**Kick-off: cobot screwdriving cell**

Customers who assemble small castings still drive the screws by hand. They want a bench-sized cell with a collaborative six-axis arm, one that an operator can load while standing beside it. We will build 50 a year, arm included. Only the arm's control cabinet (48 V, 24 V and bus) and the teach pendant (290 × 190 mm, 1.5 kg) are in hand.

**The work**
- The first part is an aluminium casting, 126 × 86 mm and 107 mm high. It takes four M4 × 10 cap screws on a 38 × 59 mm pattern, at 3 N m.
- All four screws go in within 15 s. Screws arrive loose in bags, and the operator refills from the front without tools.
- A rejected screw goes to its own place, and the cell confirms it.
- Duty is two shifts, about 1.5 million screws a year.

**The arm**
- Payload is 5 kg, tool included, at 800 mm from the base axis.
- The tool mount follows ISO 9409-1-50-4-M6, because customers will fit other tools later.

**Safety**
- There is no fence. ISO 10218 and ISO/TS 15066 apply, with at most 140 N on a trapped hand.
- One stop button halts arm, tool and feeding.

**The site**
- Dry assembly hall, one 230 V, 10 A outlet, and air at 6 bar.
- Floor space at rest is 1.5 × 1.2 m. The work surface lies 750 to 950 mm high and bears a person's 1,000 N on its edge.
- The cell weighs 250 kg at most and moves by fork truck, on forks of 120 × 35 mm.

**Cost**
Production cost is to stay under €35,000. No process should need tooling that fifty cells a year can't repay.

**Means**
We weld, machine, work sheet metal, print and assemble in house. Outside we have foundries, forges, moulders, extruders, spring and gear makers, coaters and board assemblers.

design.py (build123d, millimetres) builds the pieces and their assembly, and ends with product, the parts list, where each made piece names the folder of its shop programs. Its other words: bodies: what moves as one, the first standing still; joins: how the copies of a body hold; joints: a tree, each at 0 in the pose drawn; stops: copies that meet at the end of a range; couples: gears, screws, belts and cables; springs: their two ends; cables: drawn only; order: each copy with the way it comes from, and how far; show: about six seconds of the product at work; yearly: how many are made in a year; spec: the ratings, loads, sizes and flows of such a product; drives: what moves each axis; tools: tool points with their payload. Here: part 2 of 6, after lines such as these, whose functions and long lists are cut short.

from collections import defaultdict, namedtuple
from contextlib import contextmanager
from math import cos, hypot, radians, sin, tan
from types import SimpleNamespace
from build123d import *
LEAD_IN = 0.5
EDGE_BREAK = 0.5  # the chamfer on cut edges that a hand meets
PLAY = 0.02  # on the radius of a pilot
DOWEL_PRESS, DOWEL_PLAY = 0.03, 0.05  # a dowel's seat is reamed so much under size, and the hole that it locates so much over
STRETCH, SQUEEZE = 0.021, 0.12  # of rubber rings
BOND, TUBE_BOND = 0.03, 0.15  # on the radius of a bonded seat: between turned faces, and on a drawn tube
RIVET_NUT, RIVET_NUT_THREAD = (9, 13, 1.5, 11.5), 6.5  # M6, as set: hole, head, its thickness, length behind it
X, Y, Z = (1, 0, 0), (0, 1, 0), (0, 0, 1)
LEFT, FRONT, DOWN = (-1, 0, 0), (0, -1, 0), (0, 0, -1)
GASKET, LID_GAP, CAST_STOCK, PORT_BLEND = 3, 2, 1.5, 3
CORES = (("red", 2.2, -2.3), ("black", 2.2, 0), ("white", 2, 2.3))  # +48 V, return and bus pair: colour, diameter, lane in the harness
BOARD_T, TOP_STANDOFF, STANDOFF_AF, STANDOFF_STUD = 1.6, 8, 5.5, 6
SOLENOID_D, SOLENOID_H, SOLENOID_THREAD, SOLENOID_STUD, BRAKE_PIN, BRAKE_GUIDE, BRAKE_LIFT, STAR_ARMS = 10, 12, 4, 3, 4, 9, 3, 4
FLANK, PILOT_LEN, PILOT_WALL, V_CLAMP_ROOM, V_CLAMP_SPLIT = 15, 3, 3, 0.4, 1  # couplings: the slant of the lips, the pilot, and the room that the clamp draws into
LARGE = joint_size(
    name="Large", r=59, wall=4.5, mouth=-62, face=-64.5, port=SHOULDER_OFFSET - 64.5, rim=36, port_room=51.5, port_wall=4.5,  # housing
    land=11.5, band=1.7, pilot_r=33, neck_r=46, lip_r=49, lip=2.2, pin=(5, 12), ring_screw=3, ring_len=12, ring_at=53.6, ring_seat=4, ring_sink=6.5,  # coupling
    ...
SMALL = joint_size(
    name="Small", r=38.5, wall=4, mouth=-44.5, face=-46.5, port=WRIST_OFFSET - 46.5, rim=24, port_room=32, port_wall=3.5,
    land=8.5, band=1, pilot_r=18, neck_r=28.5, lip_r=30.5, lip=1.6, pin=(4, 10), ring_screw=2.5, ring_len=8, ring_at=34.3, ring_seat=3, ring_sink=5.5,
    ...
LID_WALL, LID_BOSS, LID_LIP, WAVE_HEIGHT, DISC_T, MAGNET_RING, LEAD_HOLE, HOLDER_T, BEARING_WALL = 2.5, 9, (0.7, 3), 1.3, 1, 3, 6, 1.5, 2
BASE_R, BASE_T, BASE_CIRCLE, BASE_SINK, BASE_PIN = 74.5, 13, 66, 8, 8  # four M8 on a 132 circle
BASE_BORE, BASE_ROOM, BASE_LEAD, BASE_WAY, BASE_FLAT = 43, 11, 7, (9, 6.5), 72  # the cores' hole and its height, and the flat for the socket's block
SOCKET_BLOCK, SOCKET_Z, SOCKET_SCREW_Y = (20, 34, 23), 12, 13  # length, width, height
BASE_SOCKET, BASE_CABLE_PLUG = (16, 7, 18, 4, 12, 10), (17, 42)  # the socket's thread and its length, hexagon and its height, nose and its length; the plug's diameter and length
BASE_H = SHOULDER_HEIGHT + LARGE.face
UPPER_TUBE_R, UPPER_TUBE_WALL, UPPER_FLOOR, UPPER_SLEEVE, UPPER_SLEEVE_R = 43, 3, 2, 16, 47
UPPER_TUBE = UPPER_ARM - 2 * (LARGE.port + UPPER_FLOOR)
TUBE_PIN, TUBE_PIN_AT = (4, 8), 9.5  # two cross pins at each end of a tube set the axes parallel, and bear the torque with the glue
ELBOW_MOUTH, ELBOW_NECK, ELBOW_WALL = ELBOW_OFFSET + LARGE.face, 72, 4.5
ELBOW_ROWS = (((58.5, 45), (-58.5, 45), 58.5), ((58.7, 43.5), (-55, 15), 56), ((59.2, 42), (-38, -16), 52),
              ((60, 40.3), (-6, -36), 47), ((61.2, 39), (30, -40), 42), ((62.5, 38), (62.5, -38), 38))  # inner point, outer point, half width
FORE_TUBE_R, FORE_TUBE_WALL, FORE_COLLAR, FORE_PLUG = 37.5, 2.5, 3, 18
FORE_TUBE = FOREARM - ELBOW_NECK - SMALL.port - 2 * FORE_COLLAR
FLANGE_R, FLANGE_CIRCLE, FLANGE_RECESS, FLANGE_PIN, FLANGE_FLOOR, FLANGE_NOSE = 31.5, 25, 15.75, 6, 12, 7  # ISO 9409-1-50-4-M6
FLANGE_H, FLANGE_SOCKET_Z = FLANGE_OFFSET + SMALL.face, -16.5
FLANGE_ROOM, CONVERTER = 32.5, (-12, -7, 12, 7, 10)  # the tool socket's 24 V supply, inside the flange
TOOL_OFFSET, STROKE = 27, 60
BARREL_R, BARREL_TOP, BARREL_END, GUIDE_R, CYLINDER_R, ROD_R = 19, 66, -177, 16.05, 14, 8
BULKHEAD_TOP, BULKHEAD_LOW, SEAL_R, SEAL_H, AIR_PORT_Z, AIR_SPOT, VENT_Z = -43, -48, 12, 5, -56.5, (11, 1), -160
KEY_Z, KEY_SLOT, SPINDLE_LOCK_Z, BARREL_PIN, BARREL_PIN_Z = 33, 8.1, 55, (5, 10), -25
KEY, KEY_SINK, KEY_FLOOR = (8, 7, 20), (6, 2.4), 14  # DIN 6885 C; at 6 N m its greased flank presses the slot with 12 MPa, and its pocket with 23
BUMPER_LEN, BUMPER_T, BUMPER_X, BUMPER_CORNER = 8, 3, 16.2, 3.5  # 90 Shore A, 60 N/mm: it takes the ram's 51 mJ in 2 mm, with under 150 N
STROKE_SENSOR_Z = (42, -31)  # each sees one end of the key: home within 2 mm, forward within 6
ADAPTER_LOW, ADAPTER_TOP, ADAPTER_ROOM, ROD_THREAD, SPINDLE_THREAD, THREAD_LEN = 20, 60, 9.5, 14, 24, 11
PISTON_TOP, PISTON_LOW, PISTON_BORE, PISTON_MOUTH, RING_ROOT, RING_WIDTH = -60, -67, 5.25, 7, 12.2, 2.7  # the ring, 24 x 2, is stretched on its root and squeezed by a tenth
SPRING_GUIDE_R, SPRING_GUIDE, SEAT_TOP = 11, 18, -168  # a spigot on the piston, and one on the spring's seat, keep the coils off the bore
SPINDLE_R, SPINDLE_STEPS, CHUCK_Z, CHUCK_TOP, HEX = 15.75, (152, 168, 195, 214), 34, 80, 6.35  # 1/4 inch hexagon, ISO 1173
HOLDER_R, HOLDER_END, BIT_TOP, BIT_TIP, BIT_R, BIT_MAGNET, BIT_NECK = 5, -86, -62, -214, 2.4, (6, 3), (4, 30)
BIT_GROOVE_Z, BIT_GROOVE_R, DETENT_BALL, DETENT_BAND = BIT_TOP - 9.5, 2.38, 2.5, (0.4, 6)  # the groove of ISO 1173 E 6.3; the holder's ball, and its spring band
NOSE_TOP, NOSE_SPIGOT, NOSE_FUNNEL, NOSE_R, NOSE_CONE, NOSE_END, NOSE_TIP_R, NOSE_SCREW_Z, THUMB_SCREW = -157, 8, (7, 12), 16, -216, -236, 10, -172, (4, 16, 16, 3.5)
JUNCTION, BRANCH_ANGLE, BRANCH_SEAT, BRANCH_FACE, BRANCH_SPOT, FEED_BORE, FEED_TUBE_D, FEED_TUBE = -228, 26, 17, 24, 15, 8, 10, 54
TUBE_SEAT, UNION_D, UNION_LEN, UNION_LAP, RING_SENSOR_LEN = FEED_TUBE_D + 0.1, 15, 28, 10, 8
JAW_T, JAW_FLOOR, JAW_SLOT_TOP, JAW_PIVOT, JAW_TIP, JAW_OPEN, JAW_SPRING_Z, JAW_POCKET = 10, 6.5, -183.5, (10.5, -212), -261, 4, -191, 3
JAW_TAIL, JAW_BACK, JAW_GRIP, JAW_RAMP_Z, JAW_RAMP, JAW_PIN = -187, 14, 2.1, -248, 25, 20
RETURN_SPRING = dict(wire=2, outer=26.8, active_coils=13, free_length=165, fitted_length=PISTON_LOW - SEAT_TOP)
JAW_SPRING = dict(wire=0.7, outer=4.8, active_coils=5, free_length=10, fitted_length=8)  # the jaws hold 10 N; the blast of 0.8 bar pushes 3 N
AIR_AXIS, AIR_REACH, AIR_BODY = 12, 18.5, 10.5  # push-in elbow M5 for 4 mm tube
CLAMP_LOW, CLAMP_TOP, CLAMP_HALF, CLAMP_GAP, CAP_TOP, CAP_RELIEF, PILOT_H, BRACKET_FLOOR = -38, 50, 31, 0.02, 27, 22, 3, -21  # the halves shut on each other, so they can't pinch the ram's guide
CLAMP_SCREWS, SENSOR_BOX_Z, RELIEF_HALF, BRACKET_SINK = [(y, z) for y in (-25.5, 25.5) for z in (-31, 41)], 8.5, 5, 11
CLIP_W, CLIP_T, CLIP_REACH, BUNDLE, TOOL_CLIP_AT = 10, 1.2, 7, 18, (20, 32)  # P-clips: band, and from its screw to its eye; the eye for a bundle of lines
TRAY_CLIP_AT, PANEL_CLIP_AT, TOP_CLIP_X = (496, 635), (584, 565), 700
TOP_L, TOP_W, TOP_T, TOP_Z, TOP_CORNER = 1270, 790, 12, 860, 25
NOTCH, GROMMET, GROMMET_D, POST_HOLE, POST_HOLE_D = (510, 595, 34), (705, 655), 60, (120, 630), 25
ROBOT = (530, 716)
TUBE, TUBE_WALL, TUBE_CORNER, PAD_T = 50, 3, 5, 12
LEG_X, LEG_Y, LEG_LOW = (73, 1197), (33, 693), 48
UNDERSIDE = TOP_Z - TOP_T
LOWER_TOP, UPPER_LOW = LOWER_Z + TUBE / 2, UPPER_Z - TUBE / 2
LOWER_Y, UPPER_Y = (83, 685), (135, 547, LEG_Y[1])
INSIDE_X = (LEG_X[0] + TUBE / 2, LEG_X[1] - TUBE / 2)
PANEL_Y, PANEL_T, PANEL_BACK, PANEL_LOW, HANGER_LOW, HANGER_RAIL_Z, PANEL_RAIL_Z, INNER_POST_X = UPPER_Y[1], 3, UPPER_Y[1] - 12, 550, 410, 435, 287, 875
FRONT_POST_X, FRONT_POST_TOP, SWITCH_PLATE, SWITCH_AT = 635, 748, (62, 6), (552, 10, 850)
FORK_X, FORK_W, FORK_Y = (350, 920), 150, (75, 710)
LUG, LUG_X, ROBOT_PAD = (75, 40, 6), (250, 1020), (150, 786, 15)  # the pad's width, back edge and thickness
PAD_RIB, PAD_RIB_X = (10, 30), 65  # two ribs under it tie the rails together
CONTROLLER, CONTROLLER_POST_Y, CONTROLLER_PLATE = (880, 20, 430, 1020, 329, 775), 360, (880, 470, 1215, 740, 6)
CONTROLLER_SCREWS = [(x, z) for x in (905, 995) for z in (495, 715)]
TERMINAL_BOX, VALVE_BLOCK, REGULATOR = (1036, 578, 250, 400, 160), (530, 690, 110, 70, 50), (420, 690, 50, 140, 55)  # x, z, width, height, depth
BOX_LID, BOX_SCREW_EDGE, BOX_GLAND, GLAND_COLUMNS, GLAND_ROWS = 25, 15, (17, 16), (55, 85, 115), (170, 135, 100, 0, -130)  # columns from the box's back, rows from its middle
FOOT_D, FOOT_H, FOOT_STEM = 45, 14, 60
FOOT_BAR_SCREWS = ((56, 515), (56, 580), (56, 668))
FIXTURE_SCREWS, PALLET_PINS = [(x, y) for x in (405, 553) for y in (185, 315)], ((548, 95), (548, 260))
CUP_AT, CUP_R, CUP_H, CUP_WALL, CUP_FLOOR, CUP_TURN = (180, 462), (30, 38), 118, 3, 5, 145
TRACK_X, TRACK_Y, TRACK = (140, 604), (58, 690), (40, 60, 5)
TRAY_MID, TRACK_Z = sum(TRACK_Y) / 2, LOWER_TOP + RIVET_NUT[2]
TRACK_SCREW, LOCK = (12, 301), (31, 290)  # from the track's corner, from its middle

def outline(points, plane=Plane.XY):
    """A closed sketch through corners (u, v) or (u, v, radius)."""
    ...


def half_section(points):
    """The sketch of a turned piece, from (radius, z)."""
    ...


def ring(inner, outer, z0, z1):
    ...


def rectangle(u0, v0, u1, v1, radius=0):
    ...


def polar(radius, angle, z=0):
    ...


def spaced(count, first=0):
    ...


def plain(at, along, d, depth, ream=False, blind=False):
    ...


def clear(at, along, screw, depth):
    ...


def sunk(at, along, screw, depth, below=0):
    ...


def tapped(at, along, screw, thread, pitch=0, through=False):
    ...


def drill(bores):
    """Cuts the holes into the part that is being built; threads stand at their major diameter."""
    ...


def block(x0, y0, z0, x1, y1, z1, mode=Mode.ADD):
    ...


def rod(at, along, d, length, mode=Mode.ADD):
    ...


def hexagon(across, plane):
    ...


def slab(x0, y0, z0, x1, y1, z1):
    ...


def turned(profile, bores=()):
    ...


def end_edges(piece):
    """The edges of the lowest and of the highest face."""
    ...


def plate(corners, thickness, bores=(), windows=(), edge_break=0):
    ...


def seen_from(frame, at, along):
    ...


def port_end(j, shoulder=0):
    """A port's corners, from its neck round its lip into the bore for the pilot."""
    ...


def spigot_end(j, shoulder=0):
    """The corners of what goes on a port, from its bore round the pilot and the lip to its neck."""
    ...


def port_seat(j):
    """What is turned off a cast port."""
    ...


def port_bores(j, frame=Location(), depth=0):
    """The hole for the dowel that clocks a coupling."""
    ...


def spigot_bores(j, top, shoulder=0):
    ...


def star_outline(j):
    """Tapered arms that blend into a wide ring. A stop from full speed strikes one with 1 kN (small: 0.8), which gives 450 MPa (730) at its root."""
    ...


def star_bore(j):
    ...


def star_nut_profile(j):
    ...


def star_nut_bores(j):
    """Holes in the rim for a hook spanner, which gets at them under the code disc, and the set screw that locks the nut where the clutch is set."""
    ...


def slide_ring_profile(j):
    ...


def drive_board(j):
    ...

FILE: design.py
def make_small_brake_star(): return plate(star_outline(SMALL), SMALL.star_t, [plain((0, 0, 0), Z, star_bore(SMALL), SMALL.star_t)])
def make_large_star_nut(): return turned(star_nut_profile(LARGE), star_nut_bores(LARGE))
def make_small_star_nut(): return turned(star_nut_profile(SMALL), star_nut_bores(SMALL))
def make_large_slide_ring(): return turned(slide_ring_profile(LARGE))
def make_small_slide_ring(): return turned(slide_ring_profile(SMALL))
def make_large_drive_board(): return drive_board(LARGE)
def make_small_drive_board(): return drive_board(SMALL)


# ---------------------------------------------------------------- bought parts of a joint
def flexspline(j):
    """The hat-shaped flexspline with the outer ring of the crossed roller bearing."""
    thin, bore, low = j.out_bore - 0.1, j.out_r + 0.2, j.seat - j.gear_ring
    with BuildPart() as gear:
        revolve(half_section([(thin - 0.8, j.seat), (j.gear_r - LEAD_IN, j.seat), (j.gear_r, j.seat - LEAD_IN), (j.gear_r, low), (bore, low), (bore, j.seat - 2), (thin, j.seat - 2), (thin, j.wave_z), (thin - 0.8, j.wave_z)]), Axis.Z)
        drill([clear(polar(j.gear_circle, a, low), Z, j.gear_screw, j.gear_ring) for a in spaced(j.gear_screws, j.gear_turn)])
    return gear.part


def gear_threads(j):
    return [tapped(polar(j.out_circle, a, j.out), Z, j.gear_screw, 2 * j.gear_screw + 1) for a in spaced(j.gear_screws)]


def circular_spline(j):
    return turned(ring(j.out_bore, j.out_r, j.out, j.seat - 2.5), gear_threads(j))


def wave_generator(j):
    return turned(ring(j.wave_bore, j.out_bore - 1, j.wave_z, j.wave_z + j.wave_h), [clear(polar(j.wave_circle, a, j.wave_z), Z, j.wave_screw, j.wave_h) for a in spaced(4)])


def stator(j):
    with BuildPart() as stack:
        revolve(half_section(ring(j.gap_r, j.stator_r, j.stack_z, j.deck)), Axis.Z)
        with Locations((0, 0, j.stack_z + j.stack / 2)), PolarLocations(j.gap_r, 18):
            Box(2.4, 1.2, j.stack, mode=Mode.SUBTRACT)  # slot mouths
    return stack.part


def windings(j):
    inner, outer = j.gap_r + 1.3, j.stator_r - j.stator_rim - 1
    with BuildPart() as coils:
        for z, way in ((j.stack_z, -1), (j.deck, 1)):
            end = z + way * j.winding
            revolve(half_section([(inner, z), (outer, z), (outer, end - way), (outer - 1, end), (inner + 1, end), (inner, end - way)]), Axis.Z)
    return coils.part


def rotor(j):
    with BuildPart() as magnets:
        revolve(half_section(ring(j.rotor_bore, j.gap_r - 0.6, j.stack_z - 2, j.deck + 2)), Axis.Z)
        with Locations((0, 0, j.stack_z + j.stack / 2)), PolarLocations(j.gap_r - 0.6, 16):
            Box(4, 0.6, j.stack + 4, mode=Mode.SUBTRACT)  # between the magnets
    return magnets.part


def make_lead_grommet():
    """Silicone, drawn free: a little larger than its hole."""
    r = LEAD_HOLE / 2
    return turned([(r - 0.8, -3), (r + 0.1, -3), (r + 0.1, 0), (r + 0.8, 0), (r + 0.8, 0.8), (r - 0.8, 0.8)])


def lead_grip(j):
    """Silicone, drawn free. It holds the three cores in the board's middle, so that they twist in the shaft and not at their plugs; its slit is left out"""
    r = j.tube_r - j.tube_wall
    return turned([(0, -0.4), (r - 0.2, -0.4), (r + 0.1, 0), (r + 0.1, BOARD_T), (r + 0.8, BOARD_T), (r + 0.8, BOARD_T + 4), (0, BOARD_T + 4)], [plain((0, lane, -0.4), Z, d, BOARD_T + 4.4) for _, d, lane in CORES])


def brake_solenoid():
    with BuildPart() as solenoid:
        extrude(hexagon(SOLENOID_D - 1.5, Plane.XY), 2)
        rod((0, 0, 2), Z, SOLENOID_D, SOLENOID_H - 2)
        rod((0, 0, 0), DOWN, SOLENOID_THREAD, SOLENOID_STUD)
        rod((0, 0, SOLENOID_H), DOWN, BRAKE_PIN + 0.1, BRAKE_GUIDE, Mode.SUBTRACT)
    return solenoid.part


def plain_solenoid():
    """The same coil in a smooth can, for bonding."""
    return turned(ring(0, SOLENOID_D / 2, 0, SOLENOID_H), [plain((0, 0, SOLENOID_H), DOWN, BRAKE_PIN + 0.1, BRAKE_GUIDE)])


def make_brake_bush():
    """The solenoid rocks in it, with 900 N/mm at the pin: the large star is stopped in 0.9 mm."""
    return turned(ring(SOLENOID_D / 2 + BOND, SOLENOID_D / 2 + LARGE.cushion, 0, SOLENOID_H))


def brake_pin():
    """Drawn in, under power; without power the solenoid's spring lifts it between the star's arms."""
    return turned(ring(0, BRAKE_PIN / 2, SOLENOID_H - BRAKE_GUIDE, SOLENOID_H + 0.5))


def wave_washer(bore, outside, sheet, height, waves):
    swing = (height - sheet) / 2
    edges = [Edge.make_spline([polar(d / 2, a, swing + swing * cos(radians(waves * a))) for a in spaced(12 * waves)], periodic=True) for d in (bore, outside)]
    with BuildPart() as spring:
        extrude(Face.make_surface_from_curves(*edges), sheet, dir=Z)
    return spring.part


def clutch_washer(j):
    """Drawn at its free height: the nut squeezes it to 1 mm. The star then slips at 2.2 N m (small: 0.19), over three times what arm and payload ask."""
    return wave_washer(star_bore(j), 2 * j.nut_r - 2, j.wave_t, WAVE_HEIGHT, j.waves)


def preload_washer(j):
    """Drawn at its working height, about half of its free one: the 0.2 by which the stack of housing, gear and shaft strays changes its push by a tenth."""
    return wave_washer(*j.preload[:4], 3)


def shaft_seal(j):
    """Its lip, which faces the gear's grease, and its outside are drawn free."""
    lip_r, outer, low = j.seal[0] / 2, j.seal[1] / 2, j.seat - j.seal[2]
    return turned([(outer + 0.1, low), (outer + 0.1, j.seat), (lip_r + 0.8, j.seat), (lip_r - 0.3, low + 1), (lip_r + 0.7, low + 0.6), (lip_r + 1.5, j.seat - 1), (outer - 1, j.seat - 1), (outer - 1, low)])


def code_disc(j): return turned(ring(j.disc_bore / 2, j.disc_r, j.disc_z, j.disc_z + DISC_T))
def magnet_ring(j): return turned(ring(j.tube_r + BOND, j.tube_r + MAGNET_RING, j.disc_z + DISC_T + 0.5, j.board_z - 1))
def reader(j): return slab(-2, -3, j.disc_z + DISC_T + 1 - j.board_z, 2, 3, 0)


def flat_ring(j):
    """It is stretched over the clamp and squeezed between the shoulders. Bore and width are drawn free, the outside as fitted"""
    return turned(ring(j.band_r * (1 - STRETCH), j.port_r + 0.3, -j.land * (1 + SQUEEZE / 2), j.land * SQUEEZE / 2))


# ================================================================ base, links and tool flange
BASE_PROFILE = [(BASE_BORE, 0), (BASE_R, 0), (BASE_R, BASE_T - LEAD_IN), (BASE_R - LEAD_IN, BASE_T), (LARGE.neck_r, BASE_T), *port_end(LARGE, BASE_H)[1:], (LARGE.pilot_r, BASE_ROOM), (BASE_BORE, BASE_ROOM)]
BASE_BOLTS = [polar(BASE_CIRCLE, a) for a in spaced(4, 45)]
BASE_PINS = [polar(BASE_CIRCLE - 1, a) for a in (90, 270)]
BASE_HOLES = [*[plain(p, Z, 8.5, BASE_T) for p in BASE_BOLTS], *[plain(p, Z, BASE_PIN + 0.1, BASE_T, True) for p in BASE_PINS]]
BASE_SINKS = [plain((x, y, BASE_T), DOWN, 14, BASE_SINK) for x, y, _ in BASE_BOLTS]
BASE_BORES = [*port_bores(LARGE, Pos(0, 0, BASE_H), BASE_H + LARGE.parting - BASE_ROOM), plain((BASE_FLAT, 0, BASE_WAY[1]), LEFT, BASE_WAY[0], BASE_FLAT - BASE_BORE + 0.5),
              *[tapped((BASE_FLAT, s * SOCKET_SCREW_Y, BASE_WAY[1] - 1.5), LEFT, 3, 7) for s in (-1, 1)]]
SOCKET_FACE = BASE_FLAT + SOCKET_BLOCK[0]
SOCKET_BOX = (BASE_FLAT, -SOCKET_BLOCK[1] / 2, SOCKET_Z - SOCKET_BLOCK[2] / 2, SOCKET_FACE, SOCKET_BLOCK[1] / 2, SOCKET_Z + SOCKET_BLOCK[2] / 2)
SOCKET_SCREWS = [clear((SOCKET_FACE, *b.at[1:]), LEFT, 3, SOCKET_BLOCK[0]) for b in BASE_BORES[-2:]]
SOCKET_BORES = [tapped((SOCKET_FACE, 0, SOCKET_Z), LEFT, BASE_SOCKET[0], BASE_SOCKET[1] + 2.5, 1.5)._replace(blind=True), plain((BASE_FLAT, 0, BASE_WAY[1]), X, BASE_WAY[0] + 0.5, SOCKET_BLOCK[0] / 2 - 2, blind=True), *SOCKET_SCREWS]


def make_base():
    with BuildPart() as base:
        revolve(half_section(BASE_PROFILE), Axis.Z)
        block(BASE_FLAT, -BASE_R, 0, BASE_R, BASE_R, BASE_T, Mode.SUBTRACT)
        drill(BASE_HOLES + BASE_SINKS)
        drill(BASE_BORES)
    return base.part


def make_base_cable_bush():
    """Lines the cores' hole, from the base's room into the socket's block. Silicone, drawn free: a little larger than its hole."""
    r = BASE_WAY[0] / 2
    return turned(ring(r - 0.75, r + 0.1, BASE_BORE - 2, BASE_FLAT + 3))


def make_socket_block():
    with BuildPart() as seat:
        block(*SOCKET_BOX)
        drill(SOCKET_BORES)
    return seat.part


def make_base_socket():
    """M12 hybrid, IEC 61076-2-113; its pins and key are left out"""
    thread, stud, across, collar, nose, length = BASE_SOCKET
    with BuildPart() as part:
        rod((0, 0, 0), DOWN, thread, stud)
        extrude(hexagon(across, Plane.XY), collar)
        rod((0, 0, collar), Z, nose, length)
    return part.part


def make_base_plug():
    """Coupling nut, body and bend relief."""
    r, length, nose, deep = BASE_CABLE_PLUG[0] / 2, BASE_CABLE_PLUG[1], BASE_SOCKET[4] / 2, BASE_SOCKET[5]
    return turned([(nose, 0), (r, 0), (r, deep + 2), (r - 1, deep + 2), (r - 1, length - 12), (BASE_LEAD / 2 + 1.5, length), (0, length), (0, deep + 1), (nose, deep + 1)])


def cross_pins(radius, z, d, depth):
    return [plain((0, s * radius, z), (0, -s, 0), d, depth + 0.2, True) for s in (-1, 1)]


def tube_bores(radius, wall, length):
    return [bore for z in (TUBE_PIN_AT, length - TUBE_PIN_AT) for bore in cross_pins(radius, z, TUBE_PIN[0] + DOWEL_PLAY, wall)]


UPPER_SEAT, FORE_BORE = UPPER_TUBE_R + TUBE_BOND, FORE_TUBE_R - FORE_TUBE_WALL
UPPER_FLANGE_PROFILE = [*spigot_end(LARGE), (LARGE.port_r, 0), (LARGE.port_r, 5), (UPPER_SLEEVE_R, 8), (UPPER_SLEEVE_R, UPPER_SLEEVE - 1), (UPPER_SLEEVE_R - 1, UPPER_SLEEVE), (UPPER_SEAT + LEAD_IN, UPPER_SLEEVE),
                        (UPPER_SEAT, UPPER_SLEEVE - LEAD_IN), (UPPER_SEAT, UPPER_FLOOR), (LARGE.pilot_r - PILOT_WALL, UPPER_FLOOR)]
FORE_FLANGE_PROFILE = [*spigot_end(SMALL), (SMALL.port_r, 0), (SMALL.port_r, FORE_COLLAR), (FORE_BORE - TUBE_BOND, FORE_COLLAR), (FORE_BORE - TUBE_BOND, FORE_COLLAR + FORE_PLUG - 1),
                       (FORE_BORE - 1, FORE_COLLAR + FORE_PLUG), (FORE_BORE - 4, FORE_COLLAR + FORE_PLUG), (FORE_BORE - 4, FORE_COLLAR), (SMALL.pilot_r - PILOT_WALL, FORE_COLLAR)]
UPPER_FLANGE_BORES = spigot_bores(LARGE, UPPER_FLOOR) + cross_pins(UPPER_SLEEVE_R, UPPER_FLOOR + TUBE_PIN_AT, TUBE_PIN[0] - DOWEL_PRESS, UPPER_SLEEVE_R - UPPER_SEAT)
FORE_FLANGE_BORES = spigot_bores(SMALL, FORE_COLLAR) + cross_pins(FORE_BORE, FORE_COLLAR + TUBE_PIN_AT, TUBE_PIN[0] - DOWEL_PRESS, 4)
UPPER_TUBE_BORES, FORE_TUBE_BORES = tube_bores(UPPER_TUBE_R, UPPER_TUBE_WALL, UPPER_TUBE), tube_bores(FORE_TUBE_R, FORE_TUBE_WALL, FORE_TUBE)


def make_upper_tube_flange(): return turned(UPPER_FLANGE_PROFILE, UPPER_FLANGE_BORES)
def make_upper_tube(): return turned(ring(UPPER_TUBE_R - UPPER_TUBE_WALL, UPPER_TUBE_R, 0, UPPER_TUBE), UPPER_TUBE_BORES)
def make_forearm_flange(): return turned(FORE_FLANGE_PROFILE, FORE_FLANGE_BORES)
def make_forearm_tube(): return turned(ring(FORE_BORE, FORE_TUBE_R, 0, FORE_TUBE), FORE_TUBE_BORES)


ELBOW_PORTS = ((LARGE, Pos(0, 0, ELBOW_MOUTH)), (SMALL, Pos(ELBOW_NECK, 0, 0) * Rot(0, 90, 0)))
ELBOW_BORES = [bore for j, frame in ELBOW_PORTS for bore in port_bores(j, frame)]


def elbow_body(hollow=False, past=0):
    """The bend between the elbow's mouth and the forearm, or the room in it."""
    ends = [j.port_r - j.port_room for j, _ in ELBOW_PORTS]
    walls = [ends[0], *[ELBOW_WALL + 0.5] * (len(ELBOW_ROWS) - 2), ends[1]]
    sections = []
    for ((x0, z0), (x1, z1), half), wall in zip(ELBOW_ROWS, walls):
        with BuildSketch() as sketch:
            Ellipse(hypot(x1 - x0, z1 - z0) / 2 - wall * hollow, half - wall * hollow)
        sections.append(Plane(((x0 + x1) / 2, 0, (z0 + z1) / 2), x_dir=(x1 - x0, 0, z1 - z0), z_dir=(z0 - z1, 0, x1 - x0)) * sketch.sketch)
    mouth, neck = ELBOW_ROWS[0][0][1], ELBOW_ROWS[-1][0][0]
    with BuildPart() as body:
        loft(sections)
        if hollow:
            for j, frame in ELBOW_PORTS:
                split(bisect_by=Plane(frame).offset(-j.land - j.port_wall), keep=Keep.BOTTOM)
            for j, frame in ELBOW_PORTS:
                rod(*seen_from(frame, (0, 0, past), DOWN), 2 * (j.pilot_r - CAST_STOCK), past + j.land + j.port_wall + 1)
        else:
            extrude(sections[0], ELBOW_MOUTH - mouth + past, dir=Z)
            extrude(sections[-1], ELBOW_NECK - neck + past, dir=X)
    return body.part


def make_elbow():
    with BuildPart() as casting:
        add(elbow_body())
        add(elbow_body(True, 1), mode=Mode.SUBTRACT)
        for (j, frame), axis in zip(ELBOW_PORTS, (Axis.Z, Axis.X)):
            revolve(frame * half_section(port_seat(j)), axis, mode=Mode.SUBTRACT)
        drill(ELBOW_BORES)
    return casting.part


FLANGE_ROOF = -SMALL.land - SMALL.port_wall
FLANGE_PROFILE = [(0, FLANGE_FLOOR - FLANGE_H), (0, 6 - FLANGE_H), (FLANGE_RECESS, 6 - FLANGE_H), (FLANGE_RECESS, LEAD_IN - FLANGE_H), (FLANGE_RECESS + LEAD_IN, -FLANGE_H), (FLANGE_R - LEAD_IN, -FLANGE_H),
                  (FLANGE_R, LEAD_IN - FLANGE_H), (FLANGE_R, FLANGE_NOSE - FLANGE_H), (SMALL.port_r - 2, FLANGE_NOSE - FLANGE_H), (SMALL.port_r, FLANGE_NOSE + 2 - FLANGE_H), (SMALL.port_r, -SMALL.land),
                  *port_end(SMALL), (SMALL.pilot_r, FLANGE_ROOF), (FLANGE_ROOM, FLANGE_ROOF), (FLANGE_ROOM, FLANGE_FLOOR - FLANGE_H)]
FLANGE_BOLTS = [polar(FLANGE_CIRCLE, a, -FLANGE_H) for a in spaced(4, 45)]
FLANGE_BORES = [*port_bores(SMALL), *[tapped(p, Z, 6, FLANGE_FLOOR, through=True) for p in FLANGE_BOLTS], plain((FLANGE_CIRCLE, 0, -FLANGE_H), Z, FLANGE_PIN + 0.01, FLANGE_FLOOR, True),  # H7; the pin sits in the tool
                tapped((0, SMALL.port_r, FLANGE_SOCKET_Z), FRONT, 8, 6.5, 1, True)]


def make_tool_flange(): return turned(FLANGE_PROFILE, FLANGE_BORES)
def make_tool_converter(): return plate(rectangle(*CONVERTER[:4], 1), CONVERTER[4])


def socket(thread, stud, body, length):
    """A sealed round socket that screws into a wall."""
    with BuildPart() as part:
        rod((0, 0, 0), DOWN, thread, stud)
        extrude(hexagon(body, Plane.XY), 3)
        rod((0, 0, 3), Z, body - 2, length - 3)
        rod((0, 0, -stud), Z, thread - 3.5, stud + length, Mode.SUBTRACT)
    return part.part


# ================================================================ screwdriver
SEAL_LOW = BULKHEAD_LOW - SEAL_H
BARREL_PROFILE = [(CYLINDER_R + 1, BARREL_END), (BARREL_R - 1, BARREL_END), (BARREL_R, BARREL_END + 1), (BARREL_R, BARREL_TOP - 1), (BARREL_R - 1, BARREL_TOP), (GUIDE_R + LEAD_IN, BARREL_TOP),
                  (GUIDE_R, BARREL_TOP - LEAD_IN), (GUIDE_R, BULKHEAD_TOP), (ROD_R + 0.25, BULKHEAD_TOP), (ROD_R + 0.25, BULKHEAD_LOW), (SEAL_R, BULKHEAD_LOW), (SEAL_R, SEAL_LOW),
                  (CYLINDER_R, SEAL_LOW), (CYLINDER_R, BARREL_END + 2)]
NOSE_SCREWS = [sunk((0, s * BARREL_R, NOSE_SCREW_Z), (0, -s, 0), 3, BARREL_R - CYLINDER_R + 0.5, 0.3) for s in (-1, 1)]
AIR_FACE = BARREL_R - AIR_SPOT[1]
BARREL_BORES = [*NOSE_SCREWS, *[plain((-BARREL_R, 0, z), X, d, BARREL_R - CYLINDER_R + 0.5) for z, d in ((VENT_Z, 3), (SPINDLE_LOCK_Z, 4.5), (NOSE_SCREW_Z, 4.5))],  # the spring room's vent, and the ways to two screws
                plain((-BARREL_R, 0, BARREL_PIN_Z), X, BARREL_PIN[0] + DOWEL_PLAY, BARREL_R - GUIDE_R + 0.5, True), tapped((AIR_FACE, 0, AIR_PORT_Z), LEFT, 5, AIR_FACE - CYLINDER_R + 0.5, through=True)]
KEY_NOSE, SLOT_FLOOR = (KEY[2] - KEY[0]) / 2, GUIDE_R - 1.5  # from the key's middle to that of its round end
KEY_WAY = rectangle(-KEY_SLOT / 2, KEY_Z - STROKE - KEY[2] / 2 - BUMPER_LEN, KEY_SLOT / 2, KEY_Z + KEY[2] / 2 + BUMPER_LEN, BUMPER_CORNER)  # with a bumper at each end
BUMPER_NOTCH = KEY[0] / 2 / cos(radians(45))
BUMPER_OUTLINE = [(-KEY_SLOT / 2, BUMPER_NOTCH - KEY_SLOT / 2), (0, BUMPER_NOTCH, KEY[0] / 2), (KEY_SLOT / 2, BUMPER_NOTCH - KEY_SLOT / 2), *[(s * KEY_SLOT / 2, KEY[0] / 2 + BUMPER_LEN, BUMPER_CORNER) for s in (1, -1)]]
KEY_HOLE = clear((KEY_FLOOR + KEY[1] - KEY_SINK[1], 0, KEY_Z), LEFT, 3, KEY[1] - KEY_SINK[1])


def make_barrel():
    with BuildPart() as barrel:
        revolve(half_section(BARREL_PROFILE), Axis.Z)
        extrude(outline(KEY_WAY, Plane.YZ.offset(SLOT_FLOOR)), BARREL_R, dir=X, mode=Mode.SUBTRACT)
        rod((AIR_FACE, 0, AIR_PORT_Z), X, *AIR_SPOT, Mode.SUBTRACT)  # the flat that the elbow's gasket seals on
        drill(BARREL_BORES)
    return barrel.part


ADAPTER_R = GUIDE_R - 0.05
ADAPTER_PROFILE = [(ROD_THREAD / 2, ADAPTER_LOW), (ADAPTER_R - 1, ADAPTER_LOW), (ADAPTER_R, ADAPTER_LOW + 1), (ADAPTER_R, ADAPTER_TOP), (SPINDLE_THREAD / 2, ADAPTER_TOP),
                   (SPINDLE_THREAD / 2, ADAPTER_TOP - THREAD_LEN - 3), (ADAPTER_ROOM, ADAPTER_TOP - THREAD_LEN - 3), (ADAPTER_ROOM, ADAPTER_LOW + THREAD_LEN), (ROD_THREAD / 2, ADAPTER_LOW + THREAD_LEN)]
ADAPTER_BORES = [tapped((KEY_FLOOR, 0, KEY_Z), LEFT, 3, KEY_FLOOR - ADAPTER_ROOM + 0.5, through=True),
                 tapped((-ADAPTER_R, 0, SPINDLE_LOCK_Z), X, 4, ADAPTER_R - SPINDLE_THREAD / 2 + 0.5, through=True)]  # the key's screw, and the set screw that locks the spindle
RING_Z = (PISTON_TOP + PISTON_LOW) / 2
ROD_END, ROD_RELIEF = ADAPTER_LOW + THREAD_LEN, 2
PISTON_END = PISTON_LOW - SPRING_GUIDE
PISTON_PROFILE = [(PISTON_MOUTH, PISTON_END), (SPRING_GUIDE_R - 1, PISTON_END), (SPRING_GUIDE_R, PISTON_END + 2), (SPRING_GUIDE_R, PISTON_LOW), (CYLINDER_R - 0.05, PISTON_LOW),
                  (CYLINDER_R - 0.05, RING_Z - RING_WIDTH / 2), (RING_ROOT, RING_Z - RING_WIDTH / 2), (RING_ROOT, RING_Z + RING_WIDTH / 2),
                  (CYLINDER_R - 0.05, RING_Z + RING_WIDTH / 2), (CYLINDER_R - 0.05, PISTON_TOP - LEAD_IN), (CYLINDER_R - 0.55, PISTON_TOP), (ROD_R, PISTON_TOP), (ROD_R, ADAPTER_LOW - 1),
                  (ROD_R - 0.3, ADAPTER_LOW), (ROD_THREAD / 2 - 0.7, ADAPTER_LOW), (ROD_THREAD / 2 - 0.7, ADAPTER_LOW + ROD_RELIEF), (ROD_THREAD / 2, ADAPTER_LOW + ROD_RELIEF),
                  (ROD_THREAD / 2, ROD_END - 0.6), (ROD_THREAD / 2 - 0.6, ROD_END), (PISTON_BORE, ROD_END), (PISTON_BORE, RING_Z), (PISTON_MOUTH, RING_Z - 2)]
PISTON_BORES = [plain(polar((PISTON_MOUTH + SPRING_GUIDE_R - 1) / 2, a, PISTON_END), Z, 2, 3, blind=True) for a in spaced(2)]  # for a pin spanner
SEAT_R, SEAT_BORE, SEAT_END = CYLINDER_R - 0.07, NOSE_SPIGOT + PLAY, SEAT_TOP + SPRING_GUIDE
SEAT_PROFILE = [(SEAT_BORE + LEAD_IN, BARREL_END), (SEAT_R, BARREL_END), (SEAT_R, SEAT_TOP - LEAD_IN), (SEAT_R - LEAD_IN, SEAT_TOP), (SPRING_GUIDE_R, SEAT_TOP), (SPRING_GUIDE_R, SEAT_END - 2),
                (SPRING_GUIDE_R - 1, SEAT_END), (SEAT_BORE, SEAT_END), (SEAT_BORE, BARREL_END + LEAD_IN)]
SEAT_BORES = [tapped(polar(SEAT_R, a, NOSE_SCREW_Z), polar(-1, a), d, SEAT_R - SEAT_BORE + 0.3, through=True) for a, d in ((90, 3), (270, 3), (180, THUMB_SCREW[0]))]


def key_sketch():
    with BuildSketch() as sketch:
        SlotOverall(KEY[2], KEY[0], rotation=90)
    return Plane((KEY_FLOOR, 0, KEY_Z), x_dir=Y, z_dir=X) * sketch.sketch


def make_ram_key():
    with BuildPart() as key:
        extrude(key_sketch(), KEY[1], dir=X)
        rod(KEY_HOLE.at, X, *KEY_SINK, Mode.SUBTRACT)
        drill([KEY_HOLE])
    return key.part


def make_spindle_adapter():
    with BuildPart() as adapter:
        revolve(half_section(ADAPTER_PROFILE), Axis.Z)
        extrude(key_sketch(), KEY[1], dir=X, mode=Mode.SUBTRACT)
        drill(ADAPTER_BORES)
    return adapter.part


def make_ram_bumper(): return plate(BUMPER_OUTLINE, BUMPER_T)
def make_piston(): return turned(PISTON_PROFILE, PISTON_BORES)


def make_spring_seat():
    """It keeps the spring in the barrel when the nose is pulled off to change the bit."""
    return turned(SEAT_PROFILE, SEAT_BORES)


GUIDE_BORE, FUNNEL_LOW = BIT_R + 0.15, NOSE_TOP - NOSE_FUNNEL[1]
NOSE_PROFILE = [(FEED_BORE / 2, NOSE_END), (NOSE_TIP_R, NOSE_END), (NOSE_R, NOSE_CONE), (NOSE_R, BARREL_END), (NOSE_SPIGOT, BARREL_END), (NOSE_SPIGOT, NOSE_TOP - 1), (NOSE_SPIGOT - 1, NOSE_TOP),
                (NOSE_FUNNEL[0] / 2, NOSE_TOP), (NOSE_FUNNEL[0] / 2, FUNNEL_LOW), (GUIDE_BORE, FUNNEL_LOW - 0.35), (GUIDE_BORE, JUNCTION + 4), (FEED_BORE / 2, JUNCTION + 3.5)]
BRANCH = Pos(0, 0, JUNCTION) * Rot(0, BRANCH_ANGLE, 0)
NOSE_DIMPLE = plain((-NOSE_SPIGOT, 0, NOSE_SCREW_Z), X, THUMB_SCREW[0] + 0.1, 2.5, blind=True)  # the thumb screw's tip holds and clocks the nose
NOSE_BORES = [NOSE_DIMPLE, *[plain((-NOSE_R, s * JAW_PIVOT[0], JAW_PIVOT[1]), X, 3 - DOWEL_PRESS, 2 * NOSE_R, True) for s in (-1, 1)]]
SPRING_POCKET, SLOT_CORNER, SLOT_HALF = 5, 3.5, JAW_T / 2 + 0.1

def make_nose():
    with BuildPart() as nose:
        revolve(half_section(NOSE_PROFILE), Axis.Z)
        rod(*seen_from(BRANCH, (0, 0, 0), Z), FEED_BORE, FEED_TUBE, Mode.SUBTRACT)
        rod(*seen_from(BRANCH, (0, 0, BRANCH_SEAT), Z), TUBE_SEAT, FEED_TUBE, Mode.SUBTRACT)
        rod(*seen_from(BRANCH, (0, 0, BRANCH_FACE), Z), BRANCH_SPOT, FEED_TUBE, Mode.SUBTRACT)  # a spot face, in place of a feather edge
        for side in (-1, 1):
            extrude(outline(rectangle(-SLOT_HALF, NOSE_END - 5, SLOT_HALF, JAW_SLOT_TOP, SLOT_CORNER), Plane.XZ.offset(-side * JAW_FLOOR)), NOSE_R, dir=(0, side, 0), mode=Mode.SUBTRACT)
            rod((0, side * JAW_FLOOR, JAW_SPRING_Z), (0, -side, 0), SPRING_POCKET, JAW_POCKET, Mode.SUBTRACT)
        drill(NOSE_BORES)
    return nose.part


JAW_LIFT = (JAW_TAIL - JAW_PIVOT[1]) * tan(radians(JAW_OPEN))  # the tail meets the slot's floor when the jaw is open
JAW_OUTLINE = [(JAW_FLOOR + JAW_LIFT, JAW_TAIL), (JAW_FLOOR + 0.3, JAW_PIVOT[1]), (JAW_FLOOR + 1.1, NOSE_END - 0.5, 2), (0, NOSE_END - 0.5), (0, JAW_TIP), (5, JAW_TIP), (11, NOSE_END - 4),
               (JAW_BACK, NOSE_CONE - 6), (JAW_BACK, JAW_TAIL, 2)]
JAW_EYE = plain((-JAW_T / 2, *JAW_PIVOT), X, 3.2, JAW_T)
JAW_SPRING_END = JAW_FLOOR - JAW_POCKET + JAW_SPRING["fitted_length"]
JAW_STEP = FEED_BORE / 2 - JAW_GRIP
JAW_CHANNEL = [(0, 0, NOSE_END), (0, 0, JAW_RAMP_Z), (0, -JAW_STEP, JAW_RAMP_Z - JAW_STEP / tan(radians(JAW_RAMP))), (0, -JAW_STEP, JAW_TIP)]  # the screw's head rests on the ramp, and cams the jaws apart


def make_jaw():
    with BuildPart() as jaw:
        extrude(outline(JAW_OUTLINE, Plane.YZ), JAW_T / 2, both=True)
        for start, end in zip(JAW_CHANNEL, JAW_CHANNEL[1:]):
            way = Vector(end) - Vector(start)
            rod(start, way, FEED_BORE, way.length, Mode.SUBTRACT)
        with Locations(JAW_CHANNEL[1]):
            Sphere(FEED_BORE / 2, mode=Mode.SUBTRACT)
        rod((0, JAW_SPRING_END, JAW_SPRING_Z), FRONT, SPRING_POCKET, JAW_POCKET + 1, Mode.SUBTRACT)
        drill([JAW_EYE])
    return jaw.part


def make_feed_tube(): return turned(ring(FEED_BORE / 2, FEED_TUBE_D / 2, 0, FEED_TUBE))
def coil_spring(s): return turned(ring(s["outer"] / 2 - s["wire"], s["outer"] / 2, 0, s["fitted_length"]))
def make_return_spring(): return coil_spring(RETURN_SPRING)
def make_jaw_spring(): return coil_spring(JAW_SPRING)


BRACKET_BOLTS = [(y, z) for z, y, _ in FLANGE_BOLTS]
BRACKET_HOLES = [clear((-TOOL_OFFSET, y, z), X, 6, TOOL_OFFSET - CLAMP_GAP) for y, z in BRACKET_BOLTS]
BRACKET_THREADS = [tapped((-CLAMP_GAP, y, z), LEFT, 5, 12) for y, z in CLAMP_SCREWS]
BRACKET_PINS = [plain((-TOOL_OFFSET, 0, z), X, d, TOOL_OFFSET - BARREL_R + 0.5, True) for z, d in ((FLANGE_CIRCLE, FLANGE_PIN - DOWEL_PRESS), (BARREL_PIN_Z, BARREL_PIN[0] - DOWEL_PRESS))]  # the barrel's pin sets the tool point, and bears thrust and torque
CAP_HOLES = [clear((CAP_TOP, y, z), LEFT, 5, CAP_TOP) for y, z in CLAMP_SCREWS]
SENSOR_THREADS = [tapped((CAP_TOP, 0, z), LEFT, 8, CAP_TOP - CAP_RELIEF, 1, True) for z in STROKE_SENSOR_Z]
SENSOR_BOX_THREADS = [tapped((CAP_TOP, y, SENSOR_BOX_Z), LEFT, 3, 6) for y in (-16, 16)]
TOOL_CLIP_THREAD = tapped((TOOL_CLIP_AT[0], CLAMP_HALF, TOOL_CLIP_AT[1]), FRONT, 4, 7)
CAP_BORES = [*CAP_HOLES, *SENSOR_THREADS, *SENSOR_BOX_THREADS, TOOL_CLIP_THREAD]


def make_tool_bracket():
    with BuildPart() as bracket:
        block(-TOOL_OFFSET, -CLAMP_HALF, CLAMP_LOW, -CLAMP_GAP, CLAMP_HALF, CLAMP_TOP)
        rod((-TOOL_OFFSET, 0, 0), LEFT, 2 * (FLANGE_RECESS - PLAY), PILOT_H)
        rod((0, 0, CLAMP_LOW), Z, 2 * BARREL_R, CLAMP_TOP - CLAMP_LOW, Mode.SUBTRACT)
        drill(BRACKET_HOLES + [plain((BRACKET_FLOOR, y, z), X, BRACKET_SINK, TOOL_OFFSET) for y, z in BRACKET_BOLTS])
        drill(BRACKET_THREADS + BRACKET_PINS)
    return bracket.part


def make_clamp_cap():
    with BuildPart() as cap:
        block(CLAMP_GAP, -CLAMP_HALF, CLAMP_LOW, CAP_TOP, CLAMP_HALF, CLAMP_TOP)
        rod((0, 0, CLAMP_LOW), Z, 2 * BARREL_R, CLAMP_TOP - CLAMP_LOW, Mode.SUBTRACT)
        block(0, -RELIEF_HALF, CLAMP_LOW, CAP_RELIEF, RELIEF_HALF, CLAMP_TOP, Mode.SUBTRACT)  # the key runs here, under the two sensors
        drill(CAP_BORES)
    return cap.part


def make_spindle_motor():
    low = ADAPTER_TOP - THREAD_LEN
    return turned([(5.1, low), (SPINDLE_THREAD / 2, low), (SPINDLE_THREAD / 2, ADAPTER_TOP), (SPINDLE_R, ADAPTER_TOP), (SPINDLE_R, SPINDLE_STEPS[0]), (0, SPINDLE_STEPS[0]), (0, CHUCK_TOP), (5.1, CHUCK_TOP)])


def spindle_section(k, r):
    return turned([(0, SPINDLE_STEPS[k]), (r, SPINDLE_STEPS[k]), (r, SPINDLE_STEPS[k + 1] - 2), (r - 2, SPINDLE_STEPS[k + 1]), (0, SPINDLE_STEPS[k + 1])])


CHUCK_SCREW = tapped((7, 0, CHUCK_Z + 6), LEFT, 3, 7 - HEX / 2, through=True)


def make_spindle_chuck():
    with BuildPart() as chuck:
        rod((0, 0, CHUCK_Z), Z, 14, ADAPTER_TOP - THREAD_LEN - CHUCK_Z - 0.1)
        rod((0, 0, CHUCK_Z), Z, 10, CHUCK_TOP - 0.1 - CHUCK_Z)
        extrude(Rot(0, 0, 30) * hexagon(HEX, Plane.XY.offset(CHUCK_Z)), 12, mode=Mode.SUBTRACT)
        drill([CHUCK_SCREW])
    return chuck.part


DETENT_AT = (0, BIT_GROOVE_R + DETENT_BALL / 2, BIT_GROOVE_Z)


def make_detent_band():
    """It is drawn into the ball that it presses: 60 N pull the bit out, and its plain hexagon leaves a screw with a few."""
    return turned(ring(HOLDER_R - DETENT_BAND[0], HOLDER_R, BIT_GROOVE_Z - DETENT_BAND[1] / 2, BIT_GROOVE_Z + DETENT_BAND[1] / 2))


def make_detent_ball():
    with BuildPart() as ball:
        Sphere(DETENT_BALL / 2)
    return ball.part


def make_bit_holder():
    band = make_detent_band()
    with BuildPart() as holder:
        rod((0, 0, HOLDER_END), Z, 2 * HOLDER_R, CHUCK_Z - 6 - HOLDER_END)
        extrude(Rot(0, 0, 30) * hexagon(HEX, Plane.XY.offset(CHUCK_Z - 6)), 18)
        extrude(hexagon(HEX, Plane.XY.offset(HOLDER_END)), BIT_TOP - HOLDER_END, mode=Mode.SUBTRACT)
        rod((0, 0, BIT_TOP), Z, BIT_MAGNET[0] + 2 * BOND, BIT_MAGNET[1], Mode.SUBTRACT)
        add(band, mode=Mode.SUBTRACT)
        rod((0, 0, BIT_GROOVE_Z), Y, DETENT_BALL + 0.05, HOLDER_R, Mode.SUBTRACT)
    return holder.part


def make_bit():
    """Its neck is thin enough for the jaws to shut behind the screw's head."""
    groove = [(BIT_GROOVE_R, BIT_GROOVE_Z - 0.7), (HEX, BIT_GROOVE_Z - 4.7), (HEX, BIT_GROOVE_Z + 4.7), (BIT_GROOVE_R, BIT_GROOVE_Z + 0.7)]
    with BuildPart() as bit:
        extrude(hexagon(HEX, Plane.XY.offset(BIT_TOP)), -25)
        revolve(half_section(groove), Axis.Z, mode=Mode.SUBTRACT)
        rod((0, 0, BIT_TOP - 25), DOWN, 2 * BIT_R, BIT_TOP - BIT_TIP - 30 - BIT_NECK[1])
        rod((0, 0, BIT_TIP + 5), Z, *BIT_NECK)
        extrude(hexagon(3, Plane.XY.offset(BIT_TIP)), 5)
    return bit.part


def make_piston_ring():
    with BuildPart() as seal:
        Torus(RING_ROOT + 0.8, 1)
    return seal.part


def make_rod_seal(): return turned(ring(ROD_R - 0.3, SEAL_R + 0.3, SEAL_LOW, BULKHEAD_LOW))  # its lips are drawn free
def make_hose_union(): return turned(ring(FEED_TUBE_D / 2, UNION_D / 2, 0, UNION_LEN))  # the hose butts on the feed tube inside it, bore to bore
def make_ring_sensor(): return turned(ring(UNION_D / 2, UNION_D / 2 + 3, UNION_LEN - 2 - RING_SENSOR_LEN, UNION_LEN - 2))  # over the hose, clear of the steel tube


def make_air_elbow():
    with BuildPart() as elbow:
        rod((0, 0, 0), DOWN, 5, 4)
        extrude(hexagon(8, Plane.XY), 4)
        rod((0, 0, 4), Z, AIR_BODY, AIR_AXIS + AIR_BODY / 2 - 4)
        rod((0, 0, AIR_AXIS), X, AIR_BODY - 0.5, AIR_REACH - 2)
        rod((0, 0, AIR_AXIS), X, 8, AIR_REACH)
        rod((0, 0, -4), Z, 2.5, AIR_AXIS + 5, Mode.SUBTRACT)
        rod((-1.5, 0, AIR_AXIS), X, 4.2, AIR_REACH + 1.5, Mode.SUBTRACT)
    return elbow.part


def proximity_switch(d, inside, length):
    with BuildPart() as sensor:
        rod((0, 0, -inside), Z, d, length)
        extrude(hexagon(d + 4, Plane.XY), 3)
    return sensor.part


SENSOR_BOX_HOLES = [clear((0, b.at[1], 3), DOWN, 3, 3) for b in SENSOR_BOX_THREADS]


def make_sensor_box():
    with BuildPart() as box:
        extrude(outline(rectangle(-18, -11, 18, 11, 4)), 22)
        extrude(outline(rectangle(-6, -21, 6, 21, 3)), 3)
        drill(SENSOR_BOX_HOLES)
    return box.part


# ================================================================ bench
def tube_section(width):
    """The outside and the bore."""
    u, v = width / 2, TUBE / 2
    return rectangle(-u, -v, u, v, TUBE_CORNER), rectangle(TUBE_WALL - u, TUBE_WALL - v, u - TUBE_WALL, v - TUBE_WALL, TUBE_CORNER - TUBE_WALL)


def tube(length, width=TUBE, bores=(), edge_break=0):
    """Square or oblong steel tube along z."""
    outside, bore = tube_section(width)
    return plate(outside, length, bores, [bore], edge_break)


LEG_LEN = UNDERSIDE - LEG_LOW - 2 * PAD_T
SIDE_RAIL_LEN = LEG_Y[1] - LEG_Y[0] - TUBE
LONG_RAIL_LEN = INSIDE_X[1] - INSIDE_X[0]
HANGER_LEN, HANGER_RAIL_LEN = UPPER_LOW - HANGER_LOW, LEG_Y[1] - PANEL_Y - TUBE
INNER_POST_LEN, SIDE_POST_LEN = UPPER_LOW - LOWER_TOP + TUBE, UPPER_LOW - LOWER_TOP
PANEL_RAIL_LEN, FRONT_POST_LEN, FORK_LEN = INSIDE_X[1] - INNER_POST_X - TUBE / 2, FRONT_POST_TOP - PAD_T - LOWER_TOP, FORK_Y[1] - FORK_Y[0]
TRACK_SCREW_X = (TRACK_X[0] + TRACK_SCREW[0], TRACK_X[1] - TRACK_SCREW[0])
FRONT_RAIL_BORES, BACK_RAIL_BORES = ([plain((TRAY_MID + way * TRACK_SCREW[1] - y, TUBE / 2, x - INSIDE_X[0]), FRONT, RIVET_NUT[0], TUBE_WALL) for x in TRACK_SCREW_X] for way, y in zip((-1, 1), LOWER_Y))
PAD_OUTLINE = rectangle(-TUBE / 2, -TUBE / 2, TUBE / 2, TUBE / 2, TUBE_CORNER)
FOOT_PAD_BORES, TOP_PAD_BORES = ([tapped((0, 0, PAD_T), DOWN, d, PAD_T, through=True)] for d in (12, 8))
PAD_FRONT, PAD_LOW, PAD_RIB_LEN = UPPER_Y[1] + TUBE / 2, UNDERSIDE - ROBOT_PAD[2], UPPER_Y[2] - UPPER_Y[1] - TUBE
ROBOT_PAD_OUTLINE = rectangle(-ROBOT_PAD[0] / 2, PAD_FRONT - ROBOT[1], ROBOT_PAD[0] / 2, ROBOT_PAD[1] - ROBOT[1], 3)
ROBOT_PAD_BORES = [tapped((x, y, ROBOT_PAD[2]), DOWN, 8, ROBOT_PAD[2], through=True) for x, y, _ in BASE_BOLTS]
PAD_RIB_BOX = (-PAD_RIB[0] / 2, 0, -PAD_RIB[1], PAD_RIB[0] / 2, PAD_RIB_LEN, 0)
LUG_OUTLINE, LUG_BORES = [(0, -LUG[1] / 2), (LUG[0], -LUG[1] / 2, 12), (LUG[0], LUG[1] / 2, 12), (0, LUG[1] / 2)], [plain((LUG[0] - 22, 0, 0), Z, 13, LUG[2])]
SWITCH_PLATE_OUTLINE, SWITCH_PLATE_BORES = rectangle(*[-SWITCH_PLATE[0] / 2] * 2, *[SWITCH_PLATE[0] / 2] * 2, 4), [clear((0, 0, 0), Z, 8, SWITCH_PLATE[1])]


def wall_screws(unit):
    return [(unit[0] + s * (unit[2] / 2 - 10), unit[1]) for s in (-1, 1)]


LEFT_PANEL_OUTLINE = rectangle(INSIDE_X[0], PANEL_LOW, INNER_POST_X - TUBE / 2, UPPER_LOW)
LEFT_PANEL_BORES = [clear((x, z, 0), Z, 5, PANEL_T) for unit in (VALVE_BLOCK, REGULATOR) for x, z in wall_screws(unit)]
PANEL_EARTH = plain((INNER_POST_X - 85, PANEL_LOW + 35, 0), Z, 4, PANEL_T)
CABLE_PORT = plain((INNER_POST_X - 85, UPPER_LOW - 24, 0), Z, 32, PANEL_T)
PANEL_CLIP_HOLE = clear((*PANEL_CLIP_AT, 0), Z, 4, PANEL_T)
RIGHT_PANEL_OUTLINE = rectangle(INNER_POST_X + TUBE / 2, PANEL_RAIL_Z + TUBE / 2, INSIDE_X[1], UPPER_LOW)
BOX_CORNERS = [(u * (TERMINAL_BOX[2] / 2 - BOX_SCREW_EDGE), v * (TERMINAL_BOX[3] / 2 - BOX_SCREW_EDGE)) for u in (-1, 1) for v in (-1, 1)]
BOX_THREADS, RIGHT_PANEL_BORES = [tapped((u, v, 0), Z, 5, 10) for u, v in BOX_CORNERS], [clear((TERMINAL_BOX[0] + u, TERMINAL_BOX[1] + v, 0), Z, 5, PANEL_T) for u, v in BOX_CORNERS]
CONTROLLER_PLATE_OUTLINE = rectangle(*CONTROLLER_PLATE[:4], 6)
CONTROLLER_PLATE_BORES = [clear((x, z, 0), Z, 6, CONTROLLER_PLATE[4]) for x, z in CONTROLLER_SCREWS]


def make_leg(): return tube(LEG_LEN)
def make_side_rail(): return tube(SIDE_RAIL_LEN)
def make_upper_rail(): return tube(LONG_RAIL_LEN)
def make_front_rail(): return tube(LONG_RAIL_LEN, bores=FRONT_RAIL_BORES)
def make_back_rail(): return tube(LONG_RAIL_LEN, bores=BACK_RAIL_BORES)
def make_hanger(): return tube(HANGER_LEN, edge_break=EDGE_BREAK)
def make_hanger_rail(): return tube(HANGER_RAIL_LEN)
def make_inner_post(): return tube(INNER_POST_LEN)
def make_side_post(): return tube(SIDE_POST_LEN)
def make_panel_rail(): return tube(PANEL_RAIL_LEN)
def make_front_post(): return tube(FRONT_POST_LEN)
def make_fork_pocket(): return tube(FORK_LEN, FORK_W, edge_break=EDGE_BREAK)
def make_foot_pad(): return plate(PAD_OUTLINE, PAD_T, FOOT_PAD_BORES)
def make_top_pad(): return plate(PAD_OUTLINE, PAD_T, TOP_PAD_BORES)
def make_robot_pad(): return plate(ROBOT_PAD_OUTLINE, ROBOT_PAD[2], ROBOT_PAD_BORES)
def make_pad_rib(): return slab(*PAD_RIB_BOX)
def make_anchor_lug(): return plate(LUG_OUTLINE, LUG[2], LUG_BORES)
def make_switch_plate(): return plate(SWITCH_PLATE_OUTLINE, SWITCH_PLATE[1], SWITCH_PLATE_BORES)
def make_right_panel(): return plate(RIGHT_PANEL_OUTLINE, PANEL_T, RIGHT_PANEL_BORES)
def make_controller_plate(): return plate(CONTROLLER_PLATE_OUTLINE, CONTROLLER_PLATE[4], CONTROLLER_PLATE_BORES, edge_break=EDGE_BREAK)


def make_left_panel():
    """Three edges are welded in; the lower one is free."""
    with BuildPart() as panel:
        extrude(outline(LEFT_PANEL_OUTLINE), PANEL_T, dir=Z)
        chamfer(panel.edges().filter_by(Axis.X).group_by(Axis.Y)[0], EDGE_BREAK)
        drill([*LEFT_PANEL_BORES, CABLE_PORT, PANEL_EARTH, PANEL_CLIP_HOLE])
    return panel.part


TOP_OUTLINE = [(0, 0, TOP_CORNER), (NOTCH[0], 0), (NOTCH[0], NOTCH[2], 8), (NOTCH[1], NOTCH[2], 8), (NOTCH[1], 0), (TOP_L, 0, TOP_CORNER), (TOP_L, TOP_W, TOP_CORNER), (0, TOP_W, TOP_CORNER)]
TOP_SCREWS = [sunk((x, y, 0), DOWN, 8, TOP_T) for x in LEG_X for y in LEG_Y]
TOP_BORES = [*TOP_SCREWS, *[clear((ROBOT[0] + x, ROBOT[1] + y, 0), DOWN, 8, TOP_T) for x, y, _ in BASE_BOLTS], *[plain((ROBOT[0] + x, ROBOT[1] + y, 0), DOWN, BASE_PIN - DOWEL_PRESS, TOP_T, True) for x, y, _ in BASE_PINS],
             *[tapped((x, y, 0), DOWN, 8, TOP_T, through=True) for x, y in (*FOOT_BAR_SCREWS, *FIXTURE_SCREWS, CUP_AT)], tapped((TOP_CLIP_X, TOP_W, -TOP_T / 2), FRONT, 4, 8)]
TOP_OPENINGS = [plain((*GROMMET, 0), DOWN, GROMMET_D, TOP_T), plain((*POST_HOLE, 0), DOWN, POST_HOLE_D, TOP_T)]


def make_top():
    with BuildPart() as top:
        extrude(outline(TOP_OUTLINE), TOP_T, dir=DOWN)
        chamfer(end_edges(top), EDGE_BREAK)
        drill(TOP_BORES + TOP_OPENINGS)
    return top.part


def make_levelling_foot():
    return turned([(0, 0), (FOOT_D / 2, 0), (FOOT_D / 2, 5), (10, FOOT_H), (9, FOOT_H + 8), (6, FOOT_H + 8), (6, FOOT_H + FOOT_STEM), (0, FOOT_H + FOOT_STEM)])


def grommet(d, wall):
    """Rubber, drawn free: a little larger than its hole, with a lip behind the wall."""
    r = d / 2
    return turned([(r - 2, -wall - 1.5), (r + 0.2, -wall - 1.5), (r + 0.9, -wall), (r * (1 + STRETCH), -wall), (r * (1 + STRETCH), 0), (r + 4, 0), (r + 3, 2), (r - 2, 2)])


SWITCH_THREAD = tapped((SWITCH_AT[0] - FRONT_POST_X, SWITCH_AT[1] - LOWER_Y[0], SWITCH_AT[2] - FRONT_POST_TOP - SWITCH_PLATE[1]), DOWN, 8, 12)


def make_switch_arm():
    """A two-ball swivel arm, from the front post to the notch in the top."""
    knee = Vector(*SWITCH_THREAD.at[:2], 62)
    with BuildPart() as arm:
        rod((0, 0, 0), DOWN, 8, SWITCH_PLATE[1] + PAD_T)
        rod((0, 0, 0), Z, 44, 8)
        rod((0, 0, 8), Z, 24, 14)
        with Locations((0, 0, 24), knee):
            Sphere(17)
        rod((0, 0, 24), knee - Vector(0, 0, 24), 26, (knee - Vector(0, 0, 24)).length)
        rod(knee, Z, 24, SWITCH_THREAD.at[2] - knee.Z)
        drill([SWITCH_THREAD])
    return arm.part


def make_start_button():
    with BuildPart() as button:
        extrude(outline(rectangle(-32, -21, 32, 21, 8)), 38)
        rod((0, 0, 0), DOWN, 8, 10)
        rod((0, -21, 40), Y, 36, 42, Mode.SUBTRACT)  # the saddle that the finger breaks a light beam in
    return button.part


CONTROLLER_THREADS = [tapped((x, CONTROLLER[4], z), FRONT, 6, 12) for x, z in CONTROLLER_SCREWS]
FASCIA_T = 34
DISPLAY = (CONTROLLER[0] + 30, CONTROLLER[1], CONTROLLER[5] - 165, CONTROLLER[3] - 30, CONTROLLER[1] + 2, CONTROLLER[5] - 100)


def make_controller_case():
    x0, y0, z0, x1, y1, z1 = CONTROLLER
    with BuildPart() as case:
        extrude(outline(rectangle(x0, z0, x1, z1, 10), Plane.XZ.offset(-y1)), y1 - y0 - FASCIA_T, dir=FRONT)
        for y in (y0 + 55, y0 + 180):
            for z in (z0 + 35, (z0 + z1) / 2, z1 - 45):
                rod((x0, y, z), LEFT, 10, 2)  # heads of the case's screws
                extrude(hexagon(4, Plane((x0 - 2, y, z), z_dir=X)), 2, mode=Mode.SUBTRACT)
        drill(CONTROLLER_THREADS)
    return case.part
